Press shops with stamping presses of 60 to 250 tonnes still move blanks from die to die by hand. They need a four-axis palletizing robot arm, on a stand that also houses its controller, to lift each blank, swing it to the next press and set it down. The blank must stay level all the way.

We build press-feeding equipment and sell it through press dealers, who install it in a day and carry few spares. General fitters assemble the machine without optical alignment gear. Tooling for the whole machine may cost €60,000.

The air holds oil mist and metal dust. A power failure or stop must not drop the arm or the blank, and a trapped person must be freed without drive power. An axis that runs away at full speed and load must be caught by the machine itself (waist, shoulder and elbow, ISO 10218-1).

| Target or limit | Value |
|---|---|
| Payload, gripper included | 10 kg |
| Momentary load on the tool face | 200 N down |
| Working radius, tool face 1,000 mm above the floor | 1,400 mm |
| Waist swing | at least 240° |
| Speed: waist / shoulder and elbow / tool | at least 180 / 130 / 300 °/s |
| Floor taken by the feet | 800 x 800 mm at most |
| Mass, for the dealer's crane | 260 kg at most |
| Supply | 220 V single-phase, 3 kW; air at 0.6 MPa |
| Tool face | ISO 9409-1-50-4-M6 |
| Volume | 300 a year |
| Works cost | €11,000 |

## Design

**Keeping the blank level**

The tool only has to travel, turn about a vertical axis and stay level. A servo at the wrist could hold it level, but that is a fifth motor, reducer and drive, which would add to the works cost. I use two parallelograms instead. One rod runs from a fixed lug on the turret to a rocker at the elbow, a second from the rocker to the wrist. They also help the shoulder: the tool's moment about the wrist goes down the rods into the turret, so the shoulder motor feels the payload at the wrist pivot, not 125 mm further out.

Links of 600 and 665 mm, opened to 137°, put the wrist 1,177 mm from the shoulder. With the shoulder 100 mm ahead of the waist and the flange 125 mm ahead of the wrist, the radius is 1,402 mm. The tool face lies 167 mm below the wrist pivot. A table 920 mm high, with the shoulder 272 mm above it, therefore puts the face at 1,025 mm at full stretch. At 1,000 mm the radius is still just over 1,400.

**What each axis must hold**

At full reach the payload asks 10 x 9.81 x 1.177 = 115 N m of the shoulder. The links' estimated weight brings that to about 400. A 4.8 N m motor through 121 to 1 at 80% gives 465, but the reducer is rated at 412. By that estimate it holds the arm, with almost nothing over for continuous acceleration; the peak is 1,030.

The elbow drive could sit on the turret and work through a crank and push rod. Motor and reducer weigh 7.8 kg and lie 554 mm out at full reach, so moving them would save 42 N m at the shoulder. It would also add a third linkage, whose play lands in the elbow. I leave the drive on the elbow. There payload, wrist and forearm ask about 155 N m, and 2.4 N m through 121 to 1 gives 230.

The waist motor lifts no weight and only turns inertia: about 60 kg m² at full reach, 20 of it payload. Its 920 N m peak gives 15 rad/s², or 180°/s in 0.2 s. It uses the shoulder's motor and size of reducer, so dealers stock one motor for both. This motor hangs under the table inside the cabinet; on the turret it would swing, and its leads with it.

At the flange, a 600 mm square blank of 10 kg has 0.6 kg m². Reaching 300°/s in 0.2 s takes 16 N m of the 39 available from a 400 W motor and a 50 to 1 strain wave unit.

At 3,000 rpm the ratios give 225, 149 and 360°/s. I set the limits at 200, 145 and 350.

**Links for 300 a year**

A die for the lower arm, over 800 mm long, would swallow the tooling allowance, so the links are sand cast. That asks for draft, 1.5° on the largest walls, and 3 mm of stock on machined faces. Base and turret are ductile iron, since their weight loads no motor. Lower arm, forearm, rocker and wrist are A356-T6.

The forearm runs beside the lower arm, so the load twists the latter whenever it leans. I make it a closed box with 6 mm main walls. At its shallow end, openings apart, that gives a torsion constant of about 1.1 x 10⁶ mm⁴, against 7.6 x 10⁴ for the same two walls laid together as a plate.

Eight M10 screws hold this arm to the shoulder reducer. At 45 kN a head would press on aluminium with 424 MPa, about twice its yield. A steel ring under all eight brings the average to 65 MPa. At the elbow, the rocker axle's 96 mm flange does the same job.

For the stand, a 400 mm square column of 10 mm plate would weigh 113 kg. A welded frame of 50 mm tube with 2.5 mm walls weighs 26 kg, and the cabinet fits inside it. The column would break the mass limit. A 15 mm plate closes the top.

**When an axis runs away**

At 200°/s the waist holds ½ x 60 x 3.49² = 365 J, not counting a motor that still drives. A dog cast under the turret runs into 70 mm polyurethane blocks, which should stop it in 33 mm at some 31 kN. Two 12 mm dowels take that into the table. The shoulder at both ends of its range, and the elbow as it folds, end on round buffers, struck end-on against cast posts, so no fixing screw is bent. A rising forearm has its weight against it and meets only a small ring buffer, struck on its side.

The forearm has a buffer for hanging too, and its blow sizes the levelling linkage. About 14 kN at 95 mm is 1,330 N m on the wrist. At the end of the stroke the upper rod has 94 mm of lever, so it pulls with 14 kN. Its 20 mm tube keeps 146 mm² under the thread, which gives 96 MPa in stainless steel. The bought rod ends are rated at 42.5 kN. In the wrist cap this blow would leave an M10 button screw, which breaks at 48 kN, little to spare. A socket screw of the same size and class 12.9 breaks at 71.

Waist, shoulder and elbow have spring-applied brakes. Three buttons on the turret's cable box lift them without drive power. They turn with the turret, so whoever presses one stands behind the arm. The cabinet's 24 V supplies fail with the mains, so a rechargeable battery on the cabinet's floor feeds the buttons. The vacuum valve is open when dead, so a power failure keeps the blank held while there is air.

**Leads, fitting and service**

A conduit loop 1,350 mm long takes up the waist's swing and ends at a keyed plug on the turret, where the harness parts. From there a 28.5 mm hose goes through the turret, up inside the lower arm, through a sliding eye on the rocker and into the forearm. The flange motor's leads run on inside the forearm.

Frame and skins are welded and coated first, then the wired backplate and the brakes' battery go in. The waist reducer is bolted into the turret, the base onto the reducer, and the group onto the table; the waist motor follows from below. Shoulder drive, lower arm, forearm, wrist, rods and rocker come in that order. Dowels clock the reducers, and each axis is zeroed by a pin through two reamed holes, so fitters need no optics. One rod thread is left-hand: turning the tube trims the tool level. Door and rear hatch both reach the backplate, and every reducer can be greased from outside its housing.

**Check against the brief**

- Payload: to be tested. By the estimated masses, holding takes about 400 of 412 N m at the shoulder. The controller must average the shoulder's torque and slow fast continuous cycles at full reach before the mean passes 412; that function is still to be programmed. If the links, once weighed, ask for more than 412, they must be lightened or the shoulder given a larger reducer. This is the machine's main limit.
- 200 N on the tool face: met as a momentary load, about 520 N m against a peak of 1,030.
- Radius: met by about 2 mm, at the elbow's 137° limit.
- Waist swing: met, 270°.
- Speeds: met, 200, 145 and 350°/s, with the reservation above.
- Level blank: met by the linkage once trimmed; play to be measured.
- Floor: met, 650 x 720 mm over the feet. The conduit loop hangs further out, in the drawn pose about 530 mm to the right of the stand's middle and 555 mm behind it.
- Mass: about 231 kg by the model's volumes; even 10% over would pass. To be weighed.
- Supply: 220 V and 0.6 MPa are met. The motors add up to 4.15 kW but don't all work at full power together. Still, at peak torque and full speed the waist alone delivers 920 x 3.49 = 3.2 kW, which at 80% asks 4 kW of its motor, so the 3 kW is missed for a moment unless the controller caps the drives' power; that cap has to be set, then tested.
- Tool face: met, four M6 on a 50 mm circle, a 31.5 mm recess and a 6 mm pin hole.
- Runaway: missed with the motor still driving. The elbow's aluminium buffer post may reach yield at its root, the ring buffer for a rising forearm stands on one screw that its blow bends, and a buffer that took a full blow is renewed. The post needs a thicker root, and the rising forearm a buffer struck end-on against a cast post. These parts, the wrist cap's joint and all the buffers have to be sized with the motor still driving, and the levelling rods for the harder blow of the hanging forearm. At the waist that means 225°/s, so 463 J, and another 190 J as 920 N m push on through 33 mm at the dog's radius of 157 mm: 653 J on a buffer that takes 370. Weight added to the arm comes on a shoulder that has little to spare.
- Stop and power failure: brakes hold the arm (10 x 121 = 1,210 N m against 400 at the shoulder, 4 x 121 = 484 against 155 at the elbow) and the valve holds the blank, but only while there is air. Where a power failure stops the compressor too, holding the blank is missed. A non-return valve and a small vacuum tank must go between ejector and cups, with a second valve, shut when dead, to let the blank go. The tank's size follows from the leak under an oily blank, which has to be measured, and all three need a place on the arm; how long they hold an oily blank has to be tested. An arm released by its button should sink slowly; to be tested. Power to free a trapped person is met without mains: half of the battery's 1.3 Ah gives all three brakes their 2.1 A for 18 minutes. Freeing someone caught under the arm is still open: an open brake lets it sink onto him, so the arm must get a lifting point for a hand hoist. The battery is one more spare for the dealer.
- Oil mist and dust: filtered fans, foam-sealed door and hatch, lip seals and O-rings; to be tested. The door has no peephole, which would let mist in past the filters.
- Assembly by fitters and installation in a day: served by dowels and zero pins; to be proved on the first machines.
- Works cost and tooling at 300 a year: not costed; both sums, against €11,000 and €60,000, are needed before release. Passive levelling, one motor for two axes, four equal drives and sand patterns serve them.

**Open points**

The model that follows still lacks these, and all three hold up its release:

- a grip on the blank without air
- a means to lift the arm off a trapped person
- buffers sized for a runaway with the motor still driving, and elbow and wrist parts that survive it

design.py (build123d, millimetres) builds the pieces and their assembly, and ends with product, the parts list, where each made piece names the folder of its shop programs. Its other words: bodies: what moves as one, the first standing still; joins: how the copies of a body hold; joints: a tree, each at 0 in the pose drawn; stops: copies that meet at the end of a range; loops: pins that close a linkage; couples: gears, screws, belts and cables; cables: drawn only; order: each copy with the way it comes from, and how far; show: about six seconds of the product at work; stands: false if it is held, hung or bolted down; mounted: what a wall, door or bench holds; bends: pressed aside as the other moves; yearly: how many are made in a year; spec: the ratings, loads, sizes and flows of such a product; drives: what moves each axis; tools: tool points with their payload. Part 1 of 5:

FILE: design.py
"""Four-axis press-tending robot, 10 kg at 1400 mm, on a stand that holds its controller."""

import math
from functools import cache
from typing import NamedTuple

from build123d import *


# ---------------------------------------------------------------- axes and links
# The arm's pieces are drawn about their own joint: the arm reaches toward -x, the motors stand toward -y.
TABLE = 920  # top of the stand
WAIST_Y = 140  # the waist lies so far behind the middle of the table
WAIST_ANGLE = 20
SHOULDER = (-100, 272)  # x, z from the waist's foot
LOWER_ARM = 600
FOREARM = 665
FOREARM_RISE = 50  # the wrist pivot lies so far above the elbow when the forearm's back is level
WRIST = (-math.sqrt(FOREARM**2 - FOREARM_RISE**2), FOREARM_RISE)
FOREARM_ANGLE = math.degrees(math.asin(FOREARM_RISE / FOREARM))
TOOL_X = -125  # the flange axis, from the wrist pivot
REAR_LEVER = (248, 98)  # short side of the lower parallelogram
FRONT_LEVER = (-120, 158)  # short side of the upper parallelogram
ROD_Y = 85  # plane of both levelling rods
LEVER = 20  # thickness of lug, rocker and wrist tower at their pins
ROD_GAP = 18  # from the rods' plane to those faces
INNER_Y = ROD_Y - ROD_GAP  # far face of lug and wrist
OUTER_Y = ROD_Y + ROD_GAP  # near face of the rocker
WAIST_RANGE = 135
LEAN_BACK, LEAN_FORWARD = 35, 80
FOLDED, STRETCHED = 35, 137  # angle between the arms; 137 gives the 1400 radius
FOREARM_DOWN = 85  # below level; at 102 the upper rod would meet the lower arm
OVERRUN = 3  # the buffers stand so far beyond the controller's limits
FORWARD_OVERRUN = 1.5  # but the shoulder's forward one must have done its work before the rocker meets the lower arm, at 90
FOREARM_STOP = 40  # the forearm meets its ring buffer so far above level, 13 short of the upper parallelogram's dead centre
BUFFER_D, BUFFER_CORE, BUFFER_LONG = 26, 16, 20  # that ring: polyurethane on a steel sleeve, on one M10 screw
LARGE_BUFFER, SHORT_BUFFER, SLIM_BUFFER = (50, 40), (40, 30), (30, 40)  # diameter and height; squeezed by 45% they take 260, 125 and 90 J, at 38, 24 and 14 kN
BUFFER_PLATE, BUFFER_STUD = 2, (8, 12)
HOSE, HOSE_BORE = 28.5, 23  # corrugated conduit, nominal size 23
HOSE_SOCKET_D = 36
DRAFT = 1.5
SLANT = math.tan(math.radians(DRAFT))
LEAD_IN = 0.5

# ---------------------------------------------------------------- screws and holes
PITCH = {3: 0.5, 4: 0.7, 5: 0.8, 6: 1, 8: 1.25, 10: 1.5, 12: 1.75, 16: 2}
CLEAR = {3: 3.4, 4: 4.5, 5: 5.5, 6: 6.6, 8: 9, 10: 11, 12: 13.5}
CAP_HEAD = {3: (5.5, 2.5), 4: (7, 3), 5: (8.5, 4), 6: (10, 5), 8: (13, 6), 10: (16, 8), 12: (18, 10)}  # ISO 4762: head, key
BUTTON_HEAD = {3: (5.7, 1.65, 2), 4: (7.6, 2.2, 2.5), 5: (9.5, 2.75, 3), 10: (17.5, 5.5, 6)}  # ISO 7380: head, height, key
POINT = 0.3  # a drill's point, in diameters
RING_CORD, RING_GROOVE, RING_DEEP = 2, 2.65, 1.6  # static O-rings, squeezed by a fifth
RING_LEAD, RING_LEAD_ANGLE = 1, 30  # the cone that leads an O-ring into its bore
RING_LEAD_DEEP = RING_LEAD / math.tan(math.radians(RING_LEAD_ANGLE))
DOWEL, DOWEL_LONG, DOWEL_IN = 6, 16, 9  # one clocks each flange of the drive train
X, Y, Z = Vector(1, 0, 0), Vector(0, 1, 0), Vector(0, 0, 1)
UP = (Align.CENTER, Align.CENTER, Align.MIN)
DOWN = (Align.CENTER, Align.CENTER, Align.MAX)


class Holes(NamedTuple):
    """Like holes: their mouths, the way in, size and depth. kind: drill, tap, ream, sink (flat bottom), seat (bored H7, with a lead-in), seal (a seat for a pilot with an O-ring)
    or groove (in a face, for an O-ring)."""

    at: list
    way: Vector
    d: float
    depth: float
    kind: str = "drill"
    through: bool = False
    fine: float = 0
    spare: float = 1.5  # the drill goes so far beyond the reamer

    @property
    def pitch(self):
        return self.fine or PITCH[self.d]

    @property
    def drill(self):
        """Size of the drill that goes first."""
        return round(self.d - self.pitch + 0.001, 1) if self.kind == "tap" else round(self.d - 0.2, 1) if self.kind == "ream" else self.d

    @property
    def drilled(self):
        """Depth of that drill's full diameter."""
        return self.depth + (0 if self.through else 3 * self.pitch if self.kind == "tap" else self.spare if self.kind == "ream" else 0)


def around(d, count, start=0.0):
    """Points on a bolt circle."""
    return [(d / 2 * math.cos(a), d / 2 * math.sin(a)) for a in (math.radians(start + 360 * k / count) for k in range(count))]


def polar(r, angle, centre=(0, 0)):
    (u, v), = around(2 * r, 1, angle)
    return centre[0] + u, centre[1] + v


def grid(width, height):
    """The four corners of a rectangle."""
    return [(a * width / 2, b * height / 2) for a in (-1, 1) for b in (-1, 1)]


def pair(at, dx=0.0, dy=0.0):
    return [(at[0] - dx / 2, at[1] - dy / 2), (at[0] + dx / 2, at[1] + dy / 2)]


def on_y(y, points, centre=(0, 0)):
    return [Vector(centre[0] + u, y, centre[1] + v) for u, v in points]


def on_z(z, points, centre=(0, 0)):
    return [Vector(centre[0] + u, centre[1] + v, z) for u, v in points]


def facing(at, way):
    """A place whose z axis points along way, and whose x axis stays along x where it can."""
    way = Vector(way).normalized()
    return Plane(at, x_dir=Y if abs(way.X) > 0.9 else (X - way * way.X), z_dir=way).location


def heads(holes, lift=0.0):
    """The places of the screws that go into these holes, their heads so far above the mouths."""
    return [facing(p - holes.way * lift, -holes.way) for p in holes.at]


def dowel_seats(at, way):
    """Reamed so that the dowels are a press fit."""
    return Holes(at, way, DOWEL - PRESS, DOWEL_IN, "ream")


def buffer_seat(at, way):
    return Holes([at], way, 10, 22, "tap")


def turned(*outlines):
    """A body of revolution about z from outlines of (radius, z)."""
    with BuildPart() as body:
        with BuildSketch(Plane.XZ):
            for outline in outlines:
                with BuildLine():
                    Polyline(*outline, close=True)
                make_face()
        revolve(axis=Axis.Z)
    return body.part


def cut_holes(*rows):
    """Cuts the rows of holes into the part that is being built."""
    for h in rows:
        r, small = h.d / 2, h.drill / 2
        wall = {"seat": [(r + LEAD_IN, 0), (r, LEAD_IN)], "seal": [(r + RING_LEAD, 0), (r, RING_LEAD_DEEP)]}.get(h.kind, [(r, 0)])
        if h.through or h.kind in ("sink", "seat", "seal"):
            floor = [(r, h.depth), (0, h.depth)]
        else:
            floor = [(r, h.depth), (small, h.depth), (small, h.drilled), (0, h.drilled + POINT * h.drill)]
        outline = [(r + u, h.depth / 2 + v) for u, v in (grid(RING_GROOVE, h.depth)[k] for k in (0, 2, 3, 1))] if h.kind == "groove" else [(0, 0), *wall, *floor]
        tool = turned(list(dict.fromkeys(outline)))
        with Locations(*[facing(p, h.way) for p in h.at]):
            add(tool, mode=Mode.SUBTRACT)


# ---------------------------------------------------------------- outlines of links
def belt(circles):
    """The outline that runs anticlockwise round circles (u, v, radius); a negative radius is a hollow."""
    runs = []
    for (u0, v0, r0), (u1, v1, r1) in zip(circles, circles[1:] + circles[:1]):
        a = math.atan2(v1 - v0, u1 - u0) + math.asin((r0 - r1) / math.hypot(u1 - u0, v1 - v0))
        side = Vector(math.sin(a), -math.cos(a))
        runs.append((Vector(u0, v0) + side * r0, Vector(u1, v1) + side * r1))
    edges = []
    for (a, b), (c, _) in zip(runs, runs[1:] + runs[:1]):
        edges += [Edge.make_line(a, b), Edge.make_tangent_arc(b, b - a, c)]
    return Face(Wire(edges))


def rounded(corners):
    """An anticlockwise polygon of corners (u, v, radius)."""
    circles = []
    for before, (u, v, r), after in zip(corners[-1:] + corners[:-1], corners, corners[1:] + corners[:1]):
        here = Vector(u, v)
        a, b = (Vector(*before[:2]) - here).normalized(), (Vector(*after[:2]) - here).normalized()
        centre = here + (a + b).normalized() * r / math.sin(math.radians(a.get_angle(b)) / 2)
        circles.append((centre.X, centre.Y, math.copysign(r, b.cross(a).Z)))
    return belt(circles)


def oblong(u0, v0, u1, v1, r):
    return rounded([(u0, v0, r), (u1, v0, r), (u1, v1, r), (u0, v1, r)])


def window(at, size, corner=6):
    return oblong(at[0] - size[0] / 2, at[1] - size[1] / 2, at[0] + size[0] / 2, at[1] + size[1] / 2, corner)


def disc(d, centre=(0, 0)):
    return Face(Wire([Edge.make_circle(d / 2, Plane(centre))]))


def slab(outline, y0, y1, edge=0.0, draft=DRAFT):
    """An outline in x and z, drawn from y0 to y1 with the mould's draft, its far edge rounded."""
    face = Plane.XZ.offset(-y0) * outline
    if face.normal_at().Y * (y1 - y0) < 0:
        face = -face
    with BuildPart() as body:
        extrude(face, amount=abs(y1 - y0), taper=draft)
        if edge:
            fillet(body.faces().sort_by(Axis.Y)[-1 if y1 > y0 else 0].edges(), edge)
    return body.part


def add_boss(body, boss, radius=2):
    """Joins a boss to the casting that is being built, and rounds its root."""
    add(boss)
    fillet(body.edges(Select.NEW), radius)


class Stop(NamedTuple):
    """A buffer that is struck end-on and stands with its whole plate on a cast post. Its face lies on a line from the pivot, or so far beside it; side is 1 if it stands anticlockwise of that line."""

    pivot: tuple
    angle: float
    radius: float
    y: float
    side: int
    size: tuple
    beside: float = 0

    def at(self, out, behind):
        """A point so far out from the middle of the buffer's seat, and so far behind it."""
        return polar(self.side * (self.beside + self.size[1] + BUFFER_PLATE + behind), self.angle + 90, polar(self.radius + out, self.angle, self.pivot))

    def outline(self, front, back, corner=4, margin=1):
        half = self.size[0] / 2 + margin
        return rounded([(*self.at(out, behind), r) for out, behind, r in ((-half, front, 3), (half, front, 3), (half, back, corner), (-half, back, corner))][::self.side])

    def post(self, foot, thick, corner=4):
        """Drawn from y = foot to the buffer's far edge."""
        return slab(self.outline((foot - self.y) * SLANT, thick, corner), foot, self.y + self.size[0] / 2, 1)

    @property
    def seat(self):
        """Square to the post's drafted face."""
        mouth, inside = on_y(self.y, [self.at(0, 0), self.at(0, 1)])
        return Holes([mouth], (inside - mouth - Y * SLANT).normalized(), BUFFER_STUD[0], BUFFER_STUD[1] + 2, "tap")


# ---------------------------------------------------------------- sizes of the bought drives
class Motor(NamedTuple):
    frame: float
    pilot: float
    pilot_high: float
    bolts: float
    screw: int
    shaft: float
    stub: float  # length of the shaft
    key: tuple  # width, length
    flange: float
    stator: float  # lengths behind the flange face
    brake: float
    encoder: float
    socket: float  # thread of the power socket; that of the encoder is smaller, so that their plugs can't be swapped
    socket_z: float  # behind the flange face
    encoder_x: float  # reach of the encoder's socket


class Reducer(NamedTuple):
    outside: float
    pilot: float
    flange: float
    bolts: float
    count: int
    screw: int
    output: float
    output_bolts: float
    output_screw: int
    bore: float
    cranks: float  # circle of the three cranks
    long: float  # from the case's seat to the output face


MOTOR_130 = Motor(130, 110, 6, 145, 8, 22, 40, (6, 25), 14, 112, 42, 34, 28, 92, 55)
MOTOR_90 = Motor(90, 80, 3, 100, 6, 19, 35, (6, 20), 10, 92, 34, 24, 20, 76, 45)
MOTOR_60 = Motor(60, 50, 3, 70, 5, 14, 30, (5, 16), 8, 80, 0, 24, 20, 44, 31)
MOTOR_RING = 4  # the motors' pilots are plain: each flange seals on an O-ring in the face of its seat, whose bore is so much wider than the pilot
HUB_START = 7  # of a gear on its shaft, from the motor's flange
REDUCER_40 = Reducer(190, 160, 24, 175, 16, 8, 130, 100, 10, 30, 76, 45)
REDUCER_25 = Reducer(145, 124, 20, 135, 12, 6, 100, 76, 8, 26, 60, 37)
SPIGOT = 12  # of the case, behind its seat
GEARS = (-24, -15)  # the first stage lies here, behind the seat
PINION = 18
FIT = 0.03  # play of a pilot in its seat
PRESS = 0.02  # a bore is so much smaller than what is pressed into it
OUTPUT_Y = 49  # output faces of the shoulder's and the elbow's reducer
SEAT_Y, ELBOW_SEAT_Y = OUTPUT_Y - REDUCER_40.long, OUTPUT_Y - REDUCER_25.long
WAVE_FLANGE, WAVE_THICK, WAVE_PILOT, WAVE_BOLTS = 116, 28, 80, 104  # strain wave unit 25
WAVE_HOUSING, WAVE_LONG, WAVE_OUTPUT, WAVE_OUTPUT_BOLTS = 92, 66, 64, 46
TAPER_BORE, TAPER_OD, TAPER_WIDE = 25, 47, 15  # 32005
SEAL_SHAFT, SEAL_WIDE = 30, 7
TAPER_SEAT = TAPER_WIDE + SEAL_WIDE + 1  # depth of the bore for one bearing and its seal
TAPER_NECK, TAPER_CAGE = 41, 3  # shoulder for the outer ring, and the free room that the cage wants behind it
SPACER_D = 30  # the most that the cone's small face allows
ROD_END_BORE, ROD_END_WIDE, ROD_END_LONG, ROD_END_THREAD, ROD_PITCH = 20, 25, 77, 33, 1.5
ROD_SCREWED_IN = 28


def ring_middle(pilot):
    """Middle diameter of the O-ring on a pilot; it is stretched by about 2% onto the root of its groove."""
    return pilot - 2 * RING_DEEP + RING_CORD


def case_circle(reducer):
    return around(reducer.bolts, reducer.count, 180 / reducer.count)


def output_circle(reducer):
    return around(reducer.output_bolts, 8, 22.5)


def case_dowel(reducer):
    return around(reducer.bolts, 1)


def output_dowel(reducer):
    return around(reducer.output_bolts, 1)


def motor_circle(motor):
    return around(motor.bolts, 4, 45)


def motor_groove(motor, at, way):
    """The ring lies against the groove's outer wall, where the grease pushes it."""
    return Holes(at, way, motor.pilot + MOTOR_RING + 2 * RING_CORD - RING_GROOVE, RING_DEEP, "groove")


# ---------------------------------------------------------------- base and motor adapters
BASE_D, BASE_HIGH = 250, 28
BASE_DISH_D, BASE_DISH = 200, 18  # room for the heads of the case screws
BASE_BOSS_D, BASE_BOSS = 150, 26  # pilot through the top plate
BASE_CARRIER = 14  # the reducer's output face lies here
BASE_ROOM = -6  # ceiling of the grease room under it
BASE_BORE = 44
BASE_CIRCLE = around(224, 6)
BASE_DOWEL = (0, -112)
WAIST_SEAT = BASE_CARRIER + REDUCER_40.long
ADAPTER_D, ADAPTER_THICK, ADAPTER_SPIGOT = 150, 12, 8
WAIST_ADAPTER_D, WAIST_ADAPTER_THICK = 170, 14
ADAPTER_CIRCLE = around(137, 4)
ADAPTER_GREASE = around(108, 2, -75)  # nipple and vent
ADAPTER_FIT = 0.08
BASE_SCREWS = Holes(on_z(0, BASE_CIRCLE), Z, 12, 18, "tap")
BASE_PIN = Holes(on_z(0, [BASE_DOWEL]), Z, 8 - PRESS, 12, "ream")
BASE_OUTPUT = Holes(on_z(BASE_ROOM, output_circle(REDUCER_40)), Z, CLEAR[10], BASE_CARRIER - BASE_ROOM, through=True)
BASE_GROOVE = Holes(on_z(BASE_CARRIER, [(0, 0)]), -Z, ring_middle(REDUCER_25.pilot), RING_DEEP, "groove")  # outside the output screws
BASE_ADAPTER = Holes(on_z(-BASE_BOSS, ADAPTER_CIRCLE), Z, 6, 12, "tap")
BASE_CLOCK = dowel_seats(on_z(BASE_CARRIER, output_dowel(REDUCER_40)), -Z)
DRAIN_R, DRAIN_Z = 57, 6.5  # spent grease leaves through the back of the rim, outside the cabinet
BASE_DRAIN = Holes([Vector(0, BASE_D / 2, DRAIN_Z)], -Y, 7, BASE_D / 2 - DRAIN_R)
BASE_DRAIN_PLUG = Holes(BASE_DRAIN.at, -Y, 8, 10, "tap", fine=1)
BASE_DRAIN_RISER = Holes([Vector(0, DRAIN_R, BASE_ROOM)], Z, 6, DRAIN_Z - BASE_ROOM)
ADAPTER_SCREWS = Holes(on_z(-ADAPTER_THICK, ADAPTER_CIRCLE), Z, CLEAR[6], ADAPTER_THICK, through=True)
ADAPTER_SINKS = Holes(ADAPTER_SCREWS.at, Z, 11, 6, "sink")
ADAPTER_MOTOR = Holes(on_z(-ADAPTER_THICK, motor_circle(MOTOR_90)), Z, 6, 13, "tap")
ADAPTER_NIPPLE = Holes(on_z(-ADAPTER_THICK, ADAPTER_GREASE[:1]), Z, 6, ADAPTER_THICK + ADAPTER_SPIGOT, "tap", True)
ADAPTER_VENT = Holes(on_z(-ADAPTER_THICK, ADAPTER_GREASE[1:]), Z, 8, ADAPTER_THICK + ADAPTER_SPIGOT, "tap", True, 1)  # opened while grease is pumped in
WAIST_ADAPTER_SCREWS = Holes(on_z(-WAIST_ADAPTER_THICK, ADAPTER_CIRCLE), Z, CLEAR[6], WAIST_ADAPTER_THICK, through=True)
WAIST_ADAPTER_SINKS = Holes(WAIST_ADAPTER_SCREWS.at, Z, 11, 8, "sink")
WAIST_ADAPTER_MOTOR = Holes(on_z(-WAIST_ADAPTER_THICK, motor_circle(MOTOR_130)), Z, 8, WAIST_ADAPTER_THICK, "tap", True)


def make_base():
    rim, boss, room, carrier, c = BASE_D / 2, (BASE_BOSS_D - FIT) / 2, REDUCER_25.pilot / 2, REDUCER_40.output / 2, LEAD_IN
    with BuildPart() as base:
        add(turned([(BASE_BORE / 2, BASE_ROOM), (room, BASE_ROOM), (room, RING_LEAD_DEEP - BASE_BOSS), (room + RING_LEAD, -BASE_BOSS), (boss - 1, -BASE_BOSS), (boss, 1 - BASE_BOSS),
                    (boss, 0), (rim - 1, 0), (rim, 1), (rim, BASE_HIGH - 1), (rim - 1, BASE_HIGH), (BASE_DISH_D / 2, BASE_HIGH), (BASE_DISH_D / 2, BASE_DISH),
                    (carrier + c, BASE_DISH), (carrier, BASE_DISH - c), (carrier, BASE_CARRIER), (BASE_BORE / 2, BASE_CARRIER)]))
        cut_holes(BASE_SCREWS, BASE_PIN, BASE_OUTPUT, BASE_GROOVE, BASE_ADAPTER, BASE_CLOCK, BASE_DRAIN, BASE_DRAIN_PLUG, BASE_DRAIN_RISER)
    return base.part


def adapter(d, thick, motor, *holes):
    """Seats on z = 0; the motor bolts to its underside."""
    rim, spigot, bore, c = d / 2, (REDUCER_25.pilot - ADAPTER_FIT) / 2, motor.pilot / 2, LEAD_IN
    low, high = (ADAPTER_SPIGOT - RING_GROOVE) / 2, (ADAPTER_SPIGOT + RING_GROOVE) / 2
    with BuildPart() as plate:
        add(turned([(bore + c, -thick), (rim - c, -thick), (rim, c - thick), (rim, 0), (spigot, 0), (spigot, low), (spigot - RING_DEEP, low), (spigot - RING_DEEP, high),
                    (spigot, high), (spigot, ADAPTER_SPIGOT - c), (spigot - c, ADAPTER_SPIGOT), (bore, ADAPTER_SPIGOT), (bore, c - thick)]))
        cut_holes(motor_groove(motor, [-Z * thick], Z), *holes)
    return plate.part


def make_motor_adapter():
    return adapter(ADAPTER_D, ADAPTER_THICK, MOTOR_90, ADAPTER_SCREWS, ADAPTER_SINKS, ADAPTER_MOTOR, ADAPTER_NIPPLE, ADAPTER_VENT)


def make_waist_adapter():
    return adapter(WAIST_ADAPTER_D, WAIST_ADAPTER_THICK, MOTOR_130, WAIST_ADAPTER_SCREWS, WAIST_ADAPTER_SINKS, WAIST_ADAPTER_MOTOR)


# ---------------------------------------------------------------- turret
DRUM_D, DRUM_LOW, DRUM_TOP, DRUM_ROUND = 260, 30, 98, 18
DRUM_CROWN = 5  # draft of its roof
DRUM_WALL = 11
DRUM_ROOF = 88
UPRIGHT_Y, RING_Y, SHOULDER_MOTOR_Y = -58, -66, -70
SHOULDER_RING = 106
UPRIGHT = [(*SHOULDER, SHOULDER_RING), (-245, 124, -100), (-135, 62, 10), (138, 70, 12), (132, 96, 14)]
UPRIGHT_POCKET = [(-96, 110, 10), (114, 110, 8), (62, 164, 20), (-2, 188, 15), (-58, 160, 60), (-96, 156, 10)]
UPRIGHT_WEB = -46
SHOULDER_ROOM = -46  # floor of the grease room behind the reducer
SHOULDER_GALLERY = (94, -23)  # the room is so wide up to this y, which keeps its air above the gears
TAIL = (40, 35, 164, 93, 8)  # the block behind the drum: x, z, x, z, corner
TAIL_Y = -109
TAIL_PAD = (48, 41, 150, 75, 15)
TAIL_PAD_Y = -123
UPRIGHT_BLEND, TAIL_BLEND = (10, 176), 60  # where they run into the drum: radius and length; radius
TAIL_HOLLOW = (60, -50, 138, -10, 80)  # x, y, x, y, ceiling
BRACKET_X = 167  # machined face for the cable box
LUG_BOSS = (100, 35, 193, 93, 8)
LUG_PAD = (126, 36, 191, 92, 7)
LUG_Y = INNER_Y - LEVER
LUG_CIRCLE = [(x, z) for x in (138, 180) for z in (49, 79)]  # with its dowels they hold the disc's level through a blow on the slim buffer
LUG_DOWELS = [(159, 49), (159, 79)]
HOSE_AT = (0, 135)
HOSE_PAD_Y = -61
HOSE_FLANGE, HOSE_SCREWS = (58, 48), (44, 34)
GREASE_AT = [(-119, 130), (44, 194)]
GREASE_WAY, GREASE_WAY_Y = 22, (-42, -24)  # cored from the grease room to each plug
DIMPLES = [(165, 12), (195, 12), (90, 34), (25, 12)]  # angle and span of the hollows in the ring's face
DIMPLE_CIRCLE, DIMPLE_WIDE = 172, 16
BOX_Y = -62
STOCK = 3  # left on the faces of castings that are machined
DOG_ANGLE, DOG_R, DOG, DOG_Z, DOG_ROOT = -30, 157, (42, 26), 3, 3  # the waist's dog is cast under the tail: bearing, radius, width and thickness, lower end, flare
FORWARD_STOP = Stop(SHOULDER, -25, 135, 70, 1, LARGE_BUFFER)  # two horns on the lower arm meet these, one behind the other
BACK_STOP = Stop(SHOULDER, -50, 130, 119, -1, SHORT_BUFFER)
FORWARD_POST, FORWARD_FOOT = 28, (52, 41)  # the post's thickness; how far its foot runs on under the buffer, and how high
PEDESTAL_Y, PEDESTAL_FOOT = 99, [(-80, 98, 30), (-66, 62, 12), (-26, 62, 12)]  # the back buffer's pedestal stands on the drum's edge, beyond the first horn
HORN_ANGLE, BACK_HORN_ANGLE = FORWARD_STOP.angle - LEAN_FORWARD - FORWARD_OVERRUN, BACK_STOP.angle + LEAN_BACK + OVERRUN
SHOULDER_ZERO_AT = (115, HORN_ANGLE - 6.5)
DRUM_CLIP_Y = 90  # a clip keeps the hose under the horns
# Each axis is zeroed with a pin through two reamed holes: waist along the stand's x, lower arm upright, elbow at ELBOW_ZERO, flange as drawn
WAIST_ZERO_AT, ELBOW_ZERO = (160, 12), -45
TURRET_WAIST_SEAT = Holes([Vector(0, 0, WAIST_SEAT)], Z, REDUCER_40.pilot, SPIGOT + 1, "seal")
TURRET_WAIST_SCREWS = Holes(on_z(WAIST_SEAT, case_circle(REDUCER_40)), Z, 8, 16, "tap")
TURRET_SEAT = Holes(on_y(SEAT_Y, [SHOULDER]), -Y, REDUCER_40.pilot, SPIGOT + 1, "seal")
TURRET_CASE_SCREWS = Holes(on_y(SEAT_Y, case_circle(REDUCER_40), SHOULDER), -Y, 8, 16, "tap")
TURRET_MOTOR_SEAT = Holes(on_y(SHOULDER_MOTOR_Y, [SHOULDER]), Y, MOTOR_130.pilot, SHOULDER_ROOM - SHOULDER_MOTOR_Y, "seat", True)
TURRET_MOTOR_GROOVE = motor_groove(MOTOR_130, TURRET_MOTOR_SEAT.at, Y)
TURRET_MOTOR_SCREWS = Holes(on_y(SHOULDER_MOTOR_Y, motor_circle(MOTOR_130), SHOULDER), Y, 8, 14, "tap")
TURRET_LUG_SCREWS = Holes(on_y(LUG_Y, LUG_CIRCLE), -Y, 10, 19, "tap")
TURRET_LUG_PINS = Holes(on_y(LUG_Y, LUG_DOWELS), -Y, 10 - PRESS, 16, "ream")
TURRET_HOSE_HOLE = Holes(on_y(HOSE_PAD_Y, [HOSE_AT]), Y, HOSE_SOCKET_D + 1, UPRIGHT_WEB - HOSE_PAD_Y, "sink", True)
TURRET_HOSE_SCREWS = Holes(on_y(HOSE_PAD_Y, grid(*HOSE_SCREWS), HOSE_AT), Y, 5, 9, "tap")
TURRET_CLIP_HOLES = Holes(on_y(UPRIGHT_Y, [(-54, 122), (-54, 148)]), Y, 5, 7, "tap")
TURRET_PAD_HOLES = Holes(on_y(TAIL_PAD_Y, [(72, 57), (128, 57)]), Y, 8, 10, "tap")
TURRET_GREASE_SINKS = Holes(on_y(UPRIGHT_Y, GREASE_AT), Y, 28, 3, "sink")
TURRET_GREASE_PLUGS = Holes(on_y(UPRIGHT_Y + 3, GREASE_AT), Y, 16, GREASE_WAY_Y[0] - UPRIGHT_Y - 3, "tap", True, 1.5)
# The shoulder is filled by the nipple in the lower arm's hub, through the reducer, until grease shows at this vent on top of its room; the two plugs drain it
TURRET_VENT = Holes(on_y(sum(GREASE_WAY_Y) / 2, [(0, SHOULDER_RING)], SHOULDER), -Z, 8, SHOULDER_RING - SHOULDER_GALLERY[0] + 1, "tap", True, 1)
TURRET_BRACKET_SCREWS = Holes([Vector(BRACKET_X, BOX_Y + y, 62) for y in (-22, 22)], -X, 8, 17, "tap")
TURRET_NIPPLE = Holes([Vector(-30, 45, DRUM_TOP + DRUM_CROWN)], -Z, 6, DRUM_TOP + DRUM_CROWN - DRUM_ROOF, "tap", True)
TURRET_WAIST_DOWEL = dowel_seats(on_z(WAIST_SEAT, case_dowel(REDUCER_40)), Z)
TURRET_CASE_DOWEL = dowel_seats(on_y(SEAT_Y, case_dowel(REDUCER_40), SHOULDER), -Y)
TURRET_DRUM_CLIP = Holes([Vector(0, DRUM_CLIP_Y, DRUM_TOP + DRUM_CROWN * (1 - 2 * DRUM_CLIP_Y / DRUM_D))], -Vector(0, DRUM_CROWN, DRUM_D / 2).normalized(), 5, 11, "tap")
TURRET_WAIST_ZERO = Holes(on_z(LUG_BOSS[1], [WAIST_ZERO_AT]), Z, 8, LUG_BOSS[3] - LUG_BOSS[1], "ream", True)
TURRET_SHOULDER_ZERO = Holes(on_y(0, [polar(*SHOULDER_ZERO_AT, SHOULDER)]), -Y, 8, 10, "ream")


def drum_blends():
    (r, long), foot = UPRIGHT_BLEND, DRUM_TOP + 0.5
    with BuildPart() as upright:
        add(slab(oblong(-long / 2, foot - r, long / 2, foot + r, 1), UPRIGHT_Y + 1, UPRIGHT_Y - r, draft=5))
        with Locations(facing((0, UPRIGHT_Y - r + 0.2, foot + r), X)):
            Cylinder(r, long, mode=Mode.SUBTRACT)
    y = TAIL_Y - TAIL_BLEND
    centre = Vector(math.sqrt((DRUM_D / 2 + TAIL_BLEND) ** 2 - y**2), y)
    with BuildPart() as tail:
        with BuildSketch(Plane.XY.offset(TAIL[1] + 7)):
            Polygon((0, 0), (centre.X, centre.Y), (centre.X, 0), align=None)
            with Locations(centre):
                Circle(TAIL_BLEND + 0.2, mode=Mode.SUBTRACT)
        extrude(amount=DRUM_TOP - DRUM_ROUND - TAIL[1] - 7)
    return [upright.part, tail.part]


def abutment():
    """The forward buffer's post, on a long foot."""
    with BuildPart() as body:
        add(slab(FORWARD_STOP.outline(-FORWARD_FOOT[0], FORWARD_POST + 3, 14, 3.5), 0, FORWARD_FOOT[1]))
        add_boss(body, FORWARD_STOP.post(0, FORWARD_POST, 12))
    return body.part


def pedestal_outline():
    half, front = BACK_STOP.size[0] / 2 + 5, -BACK_STOP.y * SLANT
    return rounded([(*BACK_STOP.at(half, front), 8), (*BACK_STOP.at(2 - half, front), 6), (*BACK_STOP.at(2 - half, 18), 12), *PEDESTAL_FOOT])


def pedestal():
    with BuildPart() as body:
        add(slab(pedestal_outline(), 0, BACK_STOP.y + BACK_STOP.size[0] / 2, 2))
        with Locations((0, PEDESTAL_Y, DRUM_TOP - 2)):  # the first horn passes here
            Box(DRUM_D, DRUM_D, DRUM_D, align=(Align.CENTER, Align.MAX, Align.MIN), mode=Mode.SUBTRACT)
        fillet(body.edges(Select.LAST).filter_by(Axis.X).sort_by_distance((PEDESTAL_FOOT[1][0], PEDESTAL_Y, DRUM_TOP))[0], 6)
    return body.part


def turret_body(stock=0.0):
    """The outside of the casting, parted at y = 0."""
    r = DRUM_D / 2
    with BuildPart() as body:
        with BuildSketch(Plane.XZ) as section:
            Polygon((0, DRUM_LOW - stock), (r, DRUM_LOW - stock), (r, DRUM_TOP), (0, DRUM_TOP + DRUM_CROWN), align=None)
            fillet(section.vertices().group_by(Axis.X)[-1].sort_by(Axis.Y)[-1], DRUM_ROUND)
        revolve(axis=Axis.Z)
        add(slab(belt(UPRIGHT), 0, UPRIGHT_Y, 6))
        add_boss(body, slab(disc(2 * SHOULDER_RING - 11, SHOULDER), UPRIGHT_Y + 8, RING_Y, 3, 5))
        add_boss(body, slab(disc(REDUCER_40.outside + 8, SHOULDER), -1, SEAT_Y + stock, draft=5))
        add([abutment(), pedestal()])
        with BuildSketch(mode=Mode.PRIVATE) as dimples:
            for angle, span in DIMPLES:
                SlotArc(Edge.make_circle(DIMPLE_CIRCLE / 2, Plane(SHOULDER), angle - span / 2, angle + span / 2), DIMPLE_WIDE)
        for dimple in dimples.faces():
            add(slab(dimple, RING_Y, RING_Y + 10, 2, 8), mode=Mode.SUBTRACT)
        half = MOTOR_130.frame / 2 + 2
        add(slab(oblong(SHOULDER[0] - half, SHOULDER[1] - half, SHOULDER[0] + half, SHOULDER[1] + half, 14), RING_Y, SHOULDER_MOTOR_Y - stock, draft=5))
        add_boss(body, slab(window(HOSE_AT, [size + 4 for size in HOSE_FLANGE]), UPRIGHT_Y + 1, HOSE_PAD_Y - stock, draft=5))
        add(slab(oblong(*TAIL), 0, TAIL_Y, 4))
        add(slab(oblong(*TAIL_PAD), TAIL_Y + 1, TAIL_PAD_Y, 2, 5))
        add(drum_blends())
        add(slab(oblong(*LUG_BOSS), 0, LUG_Y - 2, draft=1))
        add(slab(oblong(*LUG_PAD), LUG_Y - 2, LUG_Y + stock, draft=5))
        add(slab(oblong(BRACKET_X - 20, 44, BRACKET_X + STOCK + 2, 84, 5), 0, BOX_Y - 38, 3))
        with BuildSketch(Plane.XY.offset(DOG_Z)):
            with Locations(polar(DOG_R, DOG_ANGLE)):
                RectangleRounded(*DOG, 3, rotation=DOG_ANGLE)
        extrude(amount=TAIL[1] + TAIL[4] + 2 - DOG_Z)
        with BuildSketch(Plane.XY.offset(TAIL[1] - DOG_ROOT)):
            with Locations(polar(DOG_R - 2 * DOG_ROOT, DOG_ANGLE)):
                RectangleRounded(DOG[0] - 3 * DOG_ROOT, DOG[1] - 1, 3, rotation=DOG_ANGLE)
        extrude(amount=DOG_ROOT + 1, taper=-45)
    return body.part


def turret_hollows(stock=0.0):
    """What the cores leave: the drum's room, the shoulder's grease room with its two ways, and the pocket under it."""
    skirt, seat, room = DRUM_D / 2 - DRUM_WALL, REDUCER_40.outside / 2 + 4, REDUCER_40.pilot / 2 - STOCK
    (x0, y0, x1, y1, ceiling), (wide, ledge) = TAIL_HOLLOW, SHOULDER_GALLERY
    with BuildPart() as drum:
        add(turned([(0, 0), (skirt, 0), (skirt, DRUM_ROOF - 14), (skirt - 8, DRUM_ROOF - 3), (seat + 3, DRUM_ROOF - 3), (seat, DRUM_ROOF - 7), (seat, WAIST_SEAT - stock),
                    (room, WAIST_SEAT - stock), (room, DRUM_ROOF - 4), (room - 4, DRUM_ROOF), (0, DRUM_ROOF)]))
        with BuildSketch():
            add(oblong(x0, y0, x1, y1, 8))
            Circle(DRUM_D, mode=Mode.INTERSECT)
            Circle(DRUM_D / 2 - DRUM_WALL - 2, mode=Mode.SUBTRACT)
        extrude(amount=ceiling)
    with BuildPart() as shoulder:
        with Locations(facing(*on_y(0, [SHOULDER]), Y)):
            add(turned([(0, 12), (room, 12), (room, ledge), (wide - 4, ledge), (wide, ledge - 4), (wide, SHOULDER_ROOM + 4), (wide - 4, SHOULDER_ROOM),
                        (MOTOR_130.pilot / 2 - STOCK, SHOULDER_ROOM), (MOTOR_130.pilot / 2 - STOCK, SHOULDER_MOTOR_Y - 8), (0, SHOULDER_MOTOR_Y - 8)]))
        for plug in GREASE_AT:
            for face in GREASE_WAY_Y:
                add(slab(belt([(*SHOULDER, GREASE_WAY / 2), (*plug, GREASE_WAY / 2)]), sum(GREASE_WAY_Y) / 2, face, 3, 0))
    return drum.part, shoulder.part, slab(rounded(UPRIGHT_POCKET), 0, UPRIGHT_WEB, 4, 3)


def make_turret():
    with BuildPart() as turret:
        add(turret_body())
        add(list(turret_hollows()), mode=Mode.SUBTRACT)
        with Locations((BRACKET_X, BOX_Y, 0)):  # face for the cable box's bracket
            Box(20, 90, DRUM_TOP, align=(Align.MIN, Align.CENTER, Align.MIN), mode=Mode.SUBTRACT)
        cut_holes(TURRET_WAIST_SEAT, TURRET_WAIST_SCREWS, TURRET_SEAT, TURRET_CASE_SCREWS, TURRET_MOTOR_SEAT, TURRET_MOTOR_GROOVE, TURRET_MOTOR_SCREWS, TURRET_LUG_SCREWS, TURRET_LUG_PINS,
                  TURRET_HOSE_HOLE, TURRET_HOSE_SCREWS, TURRET_CLIP_HOLES, TURRET_PAD_HOLES, TURRET_GREASE_SINKS, TURRET_GREASE_PLUGS, TURRET_BRACKET_SCREWS, TURRET_NIPPLE,
                  TURRET_VENT, TURRET_WAIST_DOWEL, TURRET_CASE_DOWEL, FORWARD_STOP.seat, BACK_STOP.seat, TURRET_DRUM_CLIP, TURRET_WAIST_ZERO, TURRET_SHOULDER_ZERO)
    return turret.part


# ---------------------------------------------------------------- levelling lug, rod pins and rods
LUG_PIN = (SHOULDER[0] + REAR_LEVER[0], SHOULDER[1] + REAR_LEVER[1])
LEVER_R = 33
PIN_BODY, PIN_FLANGE, PIN_HEAD = 25, 56, 8
PIN_CIRCLE = around(36, 3, 90)
PIN_SHOULDER = LEVER + ROD_GAP - ROD_END_WIDE / 2
PIN_LONG = PIN_SHOULDER + ROD_END_WIDE - 0.5  # the washer clamps the ball
LUG = [(*LUG_PIN, LEVER_R), (136, 118, -14), (129, 92, 5), (129, 40, 5), (207, 40, 5), (172, 272, 40)]
LUG_SCREWS = Holes(on_y(INNER_Y, LUG_CIRCLE), -Y, CLEAR[10], LEVER, through=True)
LUG_PINS = Holes(on_y(INNER_Y, LUG_DOWELS), -Y, 10, LEVER, "ream", True)
PIN_SCREWS = Holes(on_z(-PIN_HEAD, PIN_CIRCLE), Z, CLEAR[5], PIN_HEAD, through=True)
PIN_SINKS = Holes(PIN_SCREWS.at, Z, 9.5, 5, "sink")
PIN_END = Holes([Vector(0, 0, PIN_LONG)], -Z, 10, 20, "tap")
ROD_D, ROD_BORE = 20, 12
ROD_THREAD = 48


def pin_holes(at, y, way):
    """The bore and three tapped holes for a rod pin whose flange lies at y."""
    return Holes(on_y(y, [at]), way, PIN_BODY, LEVER, "seat", True), Holes(on_y(y, PIN_CIRCLE, at), way, 5, 11, "tap")


def make_levelling_lug():
    with BuildPart() as lug:
        add(slab(belt(LUG), LUG_Y, INNER_Y, draft=0))
        cut_holes(LUG_SCREWS, LUG_PINS, *pin_holes(LUG_PIN, LUG_Y, Y))
    return lug.part


def make_rod_pin():
    """The flange seats on z = 0; the rod end's ball sits on the journal."""
    flange, body, journal, c = PIN_FLANGE / 2, (PIN_BODY - FIT) / 2, (ROD_END_BORE - FIT) / 2, LEAD_IN
    with BuildPart() as pin:
        add(turned([(0, -PIN_HEAD), (flange - 1, -PIN_HEAD), (flange, 1 - PIN_HEAD), (flange, 0), (body, 0), (body, PIN_SHOULDER - c), (body - c, PIN_SHOULDER),
                    (journal, PIN_SHOULDER), (journal, PIN_LONG - c), (journal - c, PIN_LONG), (0, PIN_LONG)]))
        cut_holes(PIN_SCREWS, PIN_SINKS, PIN_END)
    return pin.part


def rod_length(centres):
    return centres - 2 * (ROD_END_LONG - ROD_SCREWED_IN)


def rod(centres):
    """Tube with M20 x 1.5, right-hand at z = 0 and left-hand at the other end: turning it trims the disc level."""
    with BuildPart() as tube:
        Cylinder(ROD_D / 2, rod_length(centres), align=UP)
        chamfer(tube.edges().filter_by(GeomType.CIRCLE), 1)
        Hole(ROD_BORE / 2)
    return tube.part


def make_lower_rod():
    return rod(LOWER_ARM)


def make_upper_rod():
    return rod(FOREARM)


# ---------------------------------------------------------------- lower arm
ARM_FACE = OUTPUT_Y - 4  # the pads that take both reducers' outputs
ARM_NEAR, ARM_PARTING = 47, 95
ARM_FAR, ARM_SLOPE = (140, 100), (320, 440)  # a closed box, deep at the shoulder and flat under the rocker: its far face, and where that slopes
ARM_SHELL = 6
ROCKER_REBATE = (46, 356)  # x, z: at full lean the rocker's bar passes over the far face's rear edge
ARM_HALF, ARM_HUB, ARM_HEAD = 66, 106, 73
ARM = [(0, 0, ARM_HUB), (ARM_HALF + 100, 140, -100), (ARM_HALF + 400, 500, -400), (0, LOWER_ARM, ARM_HEAD), (-ARM_HALF - 400, 500, -400), (-ARM_HALF - 100, 140, -100)]
ARM_WALL, ARM_RIB = 11, 9
POCKETS, POCKETS_ARCS = (140, 500), (158, 120)  # the ribbed field, along the arm, and its ends round shoulder and elbow
POCKET_FLOOR, POCKET_CORNER = 64, 5
CROSS_RIBS = (175, 463)
X_RIBS, X_RIB_ANGLE = (245, 380), 41
SPINE_HALF, SPINE_Y = 27, 56
ARM_BOSS, ARM_BOSS_Z = (56, 62), 308
MARK_BOSS, MARK_BOSS_Z = 44, 124
MARK_GUSSET = [(-66, 94, 3), (-40, 94, 3), (-40, 146, 3)]
ARM_COVER, ARM_COVER_AT, ARM_COVER_THICK, ARM_COVER_PITCH = (76, 136), (0, 216), 1.5, (60, 60)  # on the far face
ARM_HAND_HOLE = 36  # under it: the core's third print, and a way to the hose
HUB_FLOOR, ELBOW_HOLLOW = 66, 118  # floor of both hubs' hollows, and the width of the upper one
ARM_WEB = 64  # seat of the steel that lies under the output screws: clamp ring and rocker axle
CLAMP_RING, CLAMP_RING_THICK = (80, 120), 9.5  # spreads each screw's 45 kN to about 110 MPa on the casting
ARM_RING = 50  # size of the O-rings round both carriers' bores
ARM_ROOM_END = 450  # of the cored room
ARM_MOUTH = [(0, 0, 66), (0, 110, 25)]  # opening for the output screws and the hose
ARM_SLOT = [(0, 372, 18), (0, 422, 18)]  # the hose comes out here
CLIP_Z, CLIP_Y = 106, 92  # the boss for the hose's clip
HORN, HORN_BACKING = (22, 16, 62), 20  # reach beyond the buffer's axis, thickness at tip and root; the hub's wall behind the first horn
ROD_CHANNEL, ROD_CHANNEL_WALL = (86, 28), 12  # at full lean the lower rod passes through the hub's rim, under the second horn: x of the floor, width
ELBOW_ZERO_AT = (90, 220)  # radius and angle on the forearm
AXLE_FLANGE = 96
ELBOW = (0, LOWER_ARM)
ARM_SHOULDER_SEAT = Holes(on_y(ARM_FACE, [(0, 0)]), Y, REDUCER_40.output, 4, "seat")
ARM_ELBOW_SEAT = Holes(on_y(ARM_FACE, [ELBOW]), Y, REDUCER_25.output, 4, "seat")
ARM_SHOULDER_SINK = Holes(on_y(HUB_FLOOR, [(0, 0)]), -Y, CLAMP_RING[1] + 1, HUB_FLOOR - ARM_WEB, "sink")
ARM_AXLE_SEAT = Holes(on_y(HUB_FLOOR, [ELBOW]), -Y, AXLE_FLANGE, HUB_FLOOR - ARM_WEB, "seat")
ARM_SHOULDER_SCREWS = Holes(on_y(OUTPUT_Y, output_circle(REDUCER_40)), Y, CLEAR[10], ARM_WEB - OUTPUT_Y, through=True)
CLAMP_RING_SCREWS = Holes(on_z(CLAMP_RING_THICK, output_circle(REDUCER_40)), -Z, CLEAR[10], CLAMP_RING_THICK, through=True)
ARM_ELBOW_SCREWS = Holes(on_y(OUTPUT_Y, output_circle(REDUCER_25), ELBOW), Y, CLEAR[8], ARM_WEB - OUTPUT_Y, through=True)
ARM_GROOVES = Holes(on_y(OUTPUT_Y, [(0, 0), ELBOW]), Y, ring_middle(ARM_RING), RING_DEEP, "groove")  # inside the output screws
ARM_NIPPLE = Holes(on_y(ARM_WEB, [(0, 0)]), -Y, 6, ARM_WEB - OUTPUT_Y, "tap", True)  # opens into the carrier's bore
ARM_WINDOW = Holes(on_y(ARM_NEAR + 3, [(0, ARM_BOSS_Z + 2)]), Y, 28, POCKET_FLOOR + ARM_SHELL - ARM_NEAR - 3, "sink", True)
ARM_CLIP_HOLES = Holes(on_y(ARM_NEAR + 3, [(-19, ARM_BOSS_Z - 17), (19, ARM_BOSS_Z - 17)]), Y, 5, 8, "tap")
ARM_MARK_HOLE = Holes(on_y(ARM_NEAR - 4, [(0, MARK_BOSS_Z)]), Y, 8, 12, "tap")
ARM_HEAD_HOLES = [Holes(on_y(ARM_NEAR, [(x, 497)]), Y, d, 10, "tap") for x, d in ((0, 8), (28, 5))]
ARM_RIB_HOLE = Holes(on_y(ARM_NEAR, [polar(42, -X_RIB_ANGLE, (0, X_RIBS[1]))]), Y, 4, 8, "tap")
ARM_COVER_CIRCLE = [(u * ARM_COVER_PITCH[0] / 2, v * ARM_COVER_PITCH[1]) for u in (-1, 1) for v in (-1, 0, 1)]
ARM_COVER_SCREWS = Holes(on_y(ARM_FAR[0], ARM_COVER_CIRCLE, ARM_COVER_AT), -Y, 4, ARM_SHELL, "tap", True)
ARM_CLIP_SCREW = Holes(on_y(CLIP_Y, [(0, CLIP_Z)]), -Y, 5, 12, "tap")
ARM_DOWELS = dowel_seats([*on_y(OUTPUT_Y, output_dowel(REDUCER_40)), *on_y(OUTPUT_Y, output_dowel(REDUCER_25), ELBOW)], Y)
ARM_SHOULDER_ZERO = Holes(on_y(ARM_PARTING, [polar(*SHOULDER_ZERO_AT)]), -Y, 8, ARM_PARTING - ARM_NEAR, "ream", True)
ARM_ELBOW_ZERO = Holes(on_y(ARM_NEAR, [polar(ELBOW_ZERO_AT[0], ELBOW_ZERO_AT[1] - ELBOW_ZERO, ELBOW)]), Y, 8, ARM_FAR[1] - ARM_NEAR, "ream", True)


def arm_pockets():
    """The outlines between the ribs."""
    with BuildSketch() as field:
        with Locations((0, sum(POCKETS) / 2)):
            Rectangle(2 * (ARM_HALF - ARM_WALL), POCKETS[1] - POCKETS[0])
        Circle(POCKETS_ARCS[0], mode=Mode.SUBTRACT)
        with Locations(ELBOW):
            Circle(POCKETS_ARCS[1], mode=Mode.SUBTRACT)
        with Locations(*[(0, z) for z in CROSS_RIBS]):
            Rectangle(2 * ARM_HALF, ARM_RIB, mode=Mode.SUBTRACT)
        with Locations(*[(0, z) for z in X_RIBS]):
            for way in (1, -1):
                Rectangle(3 * ARM_HALF, ARM_RIB, rotation=way * X_RIB_ANGLE, mode=Mode.SUBTRACT)
    return [face.fillet_2d(POCKET_CORNER, face.vertices()) for face in field.faces() if face.area > (4 * POCKET_CORNER) ** 2]


def arm_side(inset=0.0):
    """All that lies on the near side of the far face, or so far under it."""
    (deep, flat), (low, high) = [y - inset for y in ARM_FAR], ARM_SLOPE
    corners = [(0, -LOWER_ARM, 1), (deep, -LOWER_ARM, 1), (deep, low, 200), (flat, high, 60), (flat, 2 * LOWER_ARM, 1), (0, 2 * LOWER_ARM, 1)]
    with BuildPart() as side:
        extrude(Plane.YZ * rounded(corners), amount=LOWER_ARM, both=True)
    return side.part


def far_half(outline, y0, inset, edge, draft):
    """An outline drawn from y0 up to the sloping far face."""
    with BuildPart() as half:
        add(slab(outline, y0, ARM_FAR[0] + 1, draft=draft))
        add(arm_side(inset), mode=Mode.INTERSECT)
        if edge:
            fillet(half.edges(Select.NEW), edge)
        x, z = ROCKER_REBATE[0] - inset, ROCKER_REBATE[1] - inset / 2
        rebate = rounded([(x, z, 20), (x + 50, z - 80, 6), (x + 50, ARM_SLOPE[1] + 40, 6), (x, ARM_SLOPE[1] + 40, 6)])
        add(slab(rebate, ARM_FAR[0] + 1, ARM_FAR[1] + 1 - inset, 3), mode=Mode.SUBTRACT)
    return half.part


def horn_outline(stop, angle, proud=0.0):
    """Its face lies on the radius at angle; both flanks run out into the hub."""
    side, tip, (thick, root) = stop.side, stop.radius + HORN[0], HORN[1:]
    corners = [(ARM_HUB - HORN_BACKING, 30, 8), (ARM_HUB - HORN_BACKING - 8, 8 - root, 20), (ARM_HUB - 26, -root, 4), (tip, -thick, 10), (tip, 0, 4), (ARM_HUB - 1, 0, 5), (ARM_HUB - 8, 30, 4)]
    return rounded([(*polar(side * (v + proud), angle + 90, polar(u, angle)), r) for u, v, r in corners][::side])

def lower_arm_body(stock=0.0):
    """The outside of the casting."""
    with BuildPart() as body:
        add(slab(belt(ARM), ARM_PARTING, ARM_NEAR, 4))
        add([slab(pocket, ARM_NEAR, POCKET_FLOOR, 2, 3) for pocket in arm_pockets()], mode=Mode.SUBTRACT)
        add(slab(oblong(-SPINE_HALF, POCKETS[0] - 10, SPINE_HALF, POCKETS[1], 5), POCKET_FLOOR + 1, SPINE_Y, 3, 5))
        add(slab(oblong(-ARM_BOSS[0] / 2, ARM_BOSS_Z - ARM_BOSS[1] / 2, ARM_BOSS[0] / 2, ARM_BOSS_Z + ARM_BOSS[1] / 2, 8), POCKET_FLOOR + 1, ARM_NEAR + 3, 2, 3))
        add_boss(body, slab(window((0, MARK_BOSS_Z), (MARK_BOSS, MARK_BOSS)), ARM_NEAR + 1, ARM_NEAR - 4, 1.5, 8))
        add_boss(body, slab(rounded(MARK_GUSSET), ARM_NEAR + 1, ARM_NEAR - 4, 1.5, 8))
        add_boss(body, slab(disc(REDUCER_40.output + 20), ARM_NEAR + 1, ARM_FACE - stock, draft=5))
        add_boss(body, slab(disc(REDUCER_25.output + 18, ELBOW), ARM_NEAR + 1, ARM_FACE - stock, draft=5))
        add(far_half(belt(ARM), ARM_PARTING, 0, 3, DRAFT))
        add(slab(horn_outline(FORWARD_STOP, HORN_ANGLE, (ARM_PARTING - FORWARD_STOP.y) * SLANT), ARM_PARTING, ARM_NEAR + 1, 2))
        add(slab(horn_outline(BACK_STOP, BACK_HORN_ANGLE), ARM_PARTING, ARM_FAR[0], 2))
    return body.part


def lower_arm_hollows(reach=1):
    """What the cores leave: the room with its three openings, the elbow's hollow and the rod's channel; they reach so far beyond the casting."""
    wall, floor, corner = ARM_SHELL + 2, POCKET_FLOOR + ARM_SHELL, 30
    flanks = [(u, v, r - wall) for u, v, r in (ARM[1], ARM[-1])]
    room = belt([(0, 0, ARM_HUB - wall), flanks[0], *[(way * (ARM_HALF - wall - corner), ARM_ROOM_END - corner, corner) for way in (1, -1)], flanks[1]])
    with BuildPart() as core:
        add(slab(room, floor + 6, floor, 3, 0))
        add(far_half(room, floor + 6, ARM_SHELL, 3, 0))
        add(slab(disc(2 * ARM_HUB - 36), floor + 6, HUB_FLOOR, 3, 0))
        for opening in (ARM_MOUTH, ARM_SLOT):
            add(slab(belt(opening), floor + 6, ARM_FAR[0] + reach, draft=0))
            fillet(core.edges(Select.NEW).filter_by(lambda edge: edge.bounding_box().min.Y > floor + 7), 3)  # lips that don't chafe the hose
        add(slab(disc(24, (0, CLIP_Z)), HUB_FLOOR, CLIP_Y, draft=5), mode=Mode.SUBTRACT)
        for behind_horn in on_y(0, [polar(ARM_HUB - HORN_BACKING, HORN_ANGLE - 12), (ROD_CHANNEL[0] - ROD_CHANNEL_WALL, 0)]):
            with Locations(facing(behind_horn + Y * ARM_PARTING, behind_horn)):
                Box(2 * ARM_HUB, 2 * ARM_HUB, ARM_HUB, align=UP, mode=Mode.SUBTRACT)
        add(slab(disc(ARM_HAND_HOLE, ARM_COVER_AT), floor + 6, ARM_FAR[0] + reach, draft=0))
    with BuildPart() as elbow:
        add(slab(disc(ELBOW_HOLLOW, ELBOW), ARM_FAR[1], HUB_FLOOR, 3, 3))
        add(slab(disc(ELBOW_HOLLOW, ELBOW), ARM_FAR[1], ARM_FAR[1] + reach, draft=3))
    with BuildPart() as channel:
        outline = oblong(ROD_CHANNEL[0], -ARM_HUB + 20, BACK_STOP.radius + HORN[0] + reach, ARM_HUB - 20, 3)
        for side in (-1, 1):
            add(slab(outline, ARM_PARTING, ROD_Y + side * ROD_CHANNEL[1] / 2, 2))
    return core.part, elbow.part, channel.part


def make_lower_arm():
    with BuildPart() as arm:
        add(lower_arm_body())
        add(list(lower_arm_hollows()), mode=Mode.SUBTRACT)
        cut_holes(ARM_SHOULDER_SEAT, ARM_ELBOW_SEAT, ARM_SHOULDER_SINK, ARM_AXLE_SEAT, ARM_SHOULDER_SCREWS, ARM_ELBOW_SCREWS, ARM_GROOVES, ARM_NIPPLE, ARM_WINDOW,
                  ARM_CLIP_HOLES, ARM_MARK_HOLE, *ARM_HEAD_HOLES, ARM_RIB_HOLE, ARM_COVER_SCREWS, ARM_CLIP_SCREW, ARM_DOWELS, ARM_SHOULDER_ZERO, ARM_ELBOW_ZERO)
    return arm.part


def make_arm_cover():
    with BuildPart() as cover:
        with BuildSketch():
            RectangleRounded(*ARM_COVER, 8)
            with Locations(*ARM_COVER_CIRCLE):
                Circle(CLEAR[4] / 2, mode=Mode.SUBTRACT)
        extrude(amount=ARM_COVER_THICK)
    return cover.part


def make_clamp_ring():
    with BuildPart() as clamp:
        with BuildSketch():
            Circle(CLAMP_RING[1] / 2)
            Circle(CLAMP_RING[0] / 2, mode=Mode.SUBTRACT)
        extrude(amount=CLAMP_RING_THICK)
        cut_holes(CLAMP_RING_SCREWS)
    return clamp.part


# ---------------------------------------------------------------- rocker, its axle and the pivot caps
ROCKER_MID = OUTER_Y + LEVER / 2
ROCKER_THICK = 16
ROCKER_HUB = [80 + side * 2 * (TAPER_SEAT + TAPER_CAGE) for side in (0, 1)]  # y of the hub's faces
ROCKER_HUB_D = 68
ROCKER = [(0, 0, 38), (295, -352, -418), (*REAR_LEVER, LEVER_R), (110, 428, -300), (*FRONT_LEVER, LEVER_R), (-196, -22, -150)]
ROCKER_WINDOWS = [[(-90, 150, 9), (-26, 38, 8), (8, 46, 8), (32, 116, 8)], [(57, 108, 8), (32, 14, 8), (112, 47, 200), (208, 76, 9), (208, 106, 9)]]
ROCKER_NECK = Holes(on_y(ROCKER_HUB[0], [(0, 0)]), Y, TAPER_NECK, ROCKER_HUB[1] - ROCKER_HUB[0], "sink", True)
ROCKER_SEATS = [Holes(on_y(y, [(0, 0)]), way, TAPER_OD - 2 * PRESS, TAPER_SEAT, "seat") for y, way in zip(ROCKER_HUB, (Y, -Y))]
GUIDE_AT, GUIDE_SCREWS, GUIDE_DROP = (104, 154), 32, 36  # the hose slides through an eye on the top bar
ROCKER_GUIDE_SCREWS = Holes(on_y(ROCKER_MID + ROCKER_THICK / 2, [(way * GUIDE_SCREWS / 2, -GUIDE_DROP) for way in (-1, 1)], GUIDE_AT), -Y, 5, 10, "tap")
AXLE_HEAD = 6
AXLE_SHOULDER = ROCKER_HUB[0] + TAPER_SEAT - TAPER_WIDE - ARM_WEB
AXLE_LONG = ROCKER_HUB[1] - TAPER_SEAT + TAPER_WIDE - ARM_WEB - 4
AXLE_SCREWS = Holes(on_z(AXLE_HEAD, output_circle(REDUCER_25)), -Z, CLEAR[8], AXLE_HEAD, through=True)
AXLE_END = Holes([Vector(0, 0, AXLE_LONG)], -Z, 10, 20, "tap")
CAP_D, CAP_THICK = 72, 6
CAP_PILOT = 3  # reaches into the bearing's bore
ROCKER_CAP_NOSE = TAPER_SEAT - TAPER_WIDE + 1


def rocker_body(stock=0.0):
    with BuildPart() as body:
        for way in (-1, 1):
            face = ROCKER_MID + way * ROCKER_THICK / 2
            add(slab(belt(ROCKER), ROCKER_MID, face, 3, 3))
            add([slab(rounded(window), face, ROCKER_MID, draft=3) for window in ROCKER_WINDOWS], mode=Mode.SUBTRACT)
            for at in (FRONT_LEVER, REAR_LEVER):
                add(slab(disc(PIN_FLANGE + 4, at), ROCKER_MID, ROCKER_MID + way * (LEVER / 2 + stock), draft=3))
            add(slab(disc(ROCKER_HUB_D), ROCKER_MID, ROCKER_HUB[way > 0] + way * stock))
    return body.part


def make_rocker():
    with BuildPart() as rocker:
        add(rocker_body())
        cut_holes(ROCKER_NECK, *ROCKER_SEATS, ROCKER_GUIDE_SCREWS, *pin_holes(FRONT_LEVER, OUTER_Y + LEVER, -Y), *pin_holes(REAR_LEVER, OUTER_Y + LEVER, -Y))
    return rocker.part


def make_rocker_axle():
    """Its flange seats on z = 0, under the elbow's output screws."""
    flange, seal, journal, c = (AXLE_FLANGE - FIT) / 2, SEAL_SHAFT / 2, (TAPER_BORE - 0.01) / 2, LEAD_IN
    with BuildPart() as axle:
        add(turned([(0, 0), (flange - c, 0), (flange, c), (flange, AXLE_HEAD), (seal, AXLE_HEAD), (seal, AXLE_SHOULDER - c), (seal - c, AXLE_SHOULDER), (journal, AXLE_SHOULDER),
                    (journal, AXLE_LONG - c), (journal - c, AXLE_LONG), (0, AXLE_LONG)]))
        cut_holes(AXLE_SCREWS, AXLE_END)
    return axle.part


def pivot_cap(nose):
    """Its nose runs in the seal and presses on the inner ring; the head lies under z = 0."""
    head, seal, pilot, bore, c = CAP_D / 2, (SEAL_SHAFT - FIT) / 2, (TAPER_BORE - FIT) / 2, CLEAR[10] / 2, LEAD_IN
    with BuildPart() as cap:
        add(turned([(bore, -CAP_THICK), (head - 1, -CAP_THICK), (head, 1 - CAP_THICK), (head, 0), (seal, 0), (seal, nose - c), (seal - c, nose), (pilot, nose),
                    (pilot, nose + CAP_PILOT - c), (pilot - c, nose + CAP_PILOT), (bore, nose + CAP_PILOT)]))
    return cap.part


def bearing_spacer(housing):
    """Sets the preload of two inner rings. It passes through the pressed outer rings, so it can be gauged, taken out and ground again before the seals go in."""
    return ring(TAPER_BORE + 0.2, SPACER_D, 0, housing - 2 * TAPER_SEAT)


def make_rocker_spacer():
    return bearing_spacer(ROCKER_HUB[1] - ROCKER_HUB[0])


def make_rocker_cap():
    return pivot_cap(ROCKER_CAP_NOSE)


# ---------------------------------------------------------------- forearm
FORE_HALF, FORE_PAD = 39, 41  # width
FORE_HUB, FORE_TIP = 88, 38
FORE_ARCH = (-530, -1393, -1400)
FORE = [(0, 0, FORE_HUB), (*WRIST, FORE_TIP), FORE_ARCH]
FORE_WALL, FORE_EDGE = 6, 8
FORE_RING = ADAPTER_D + 8
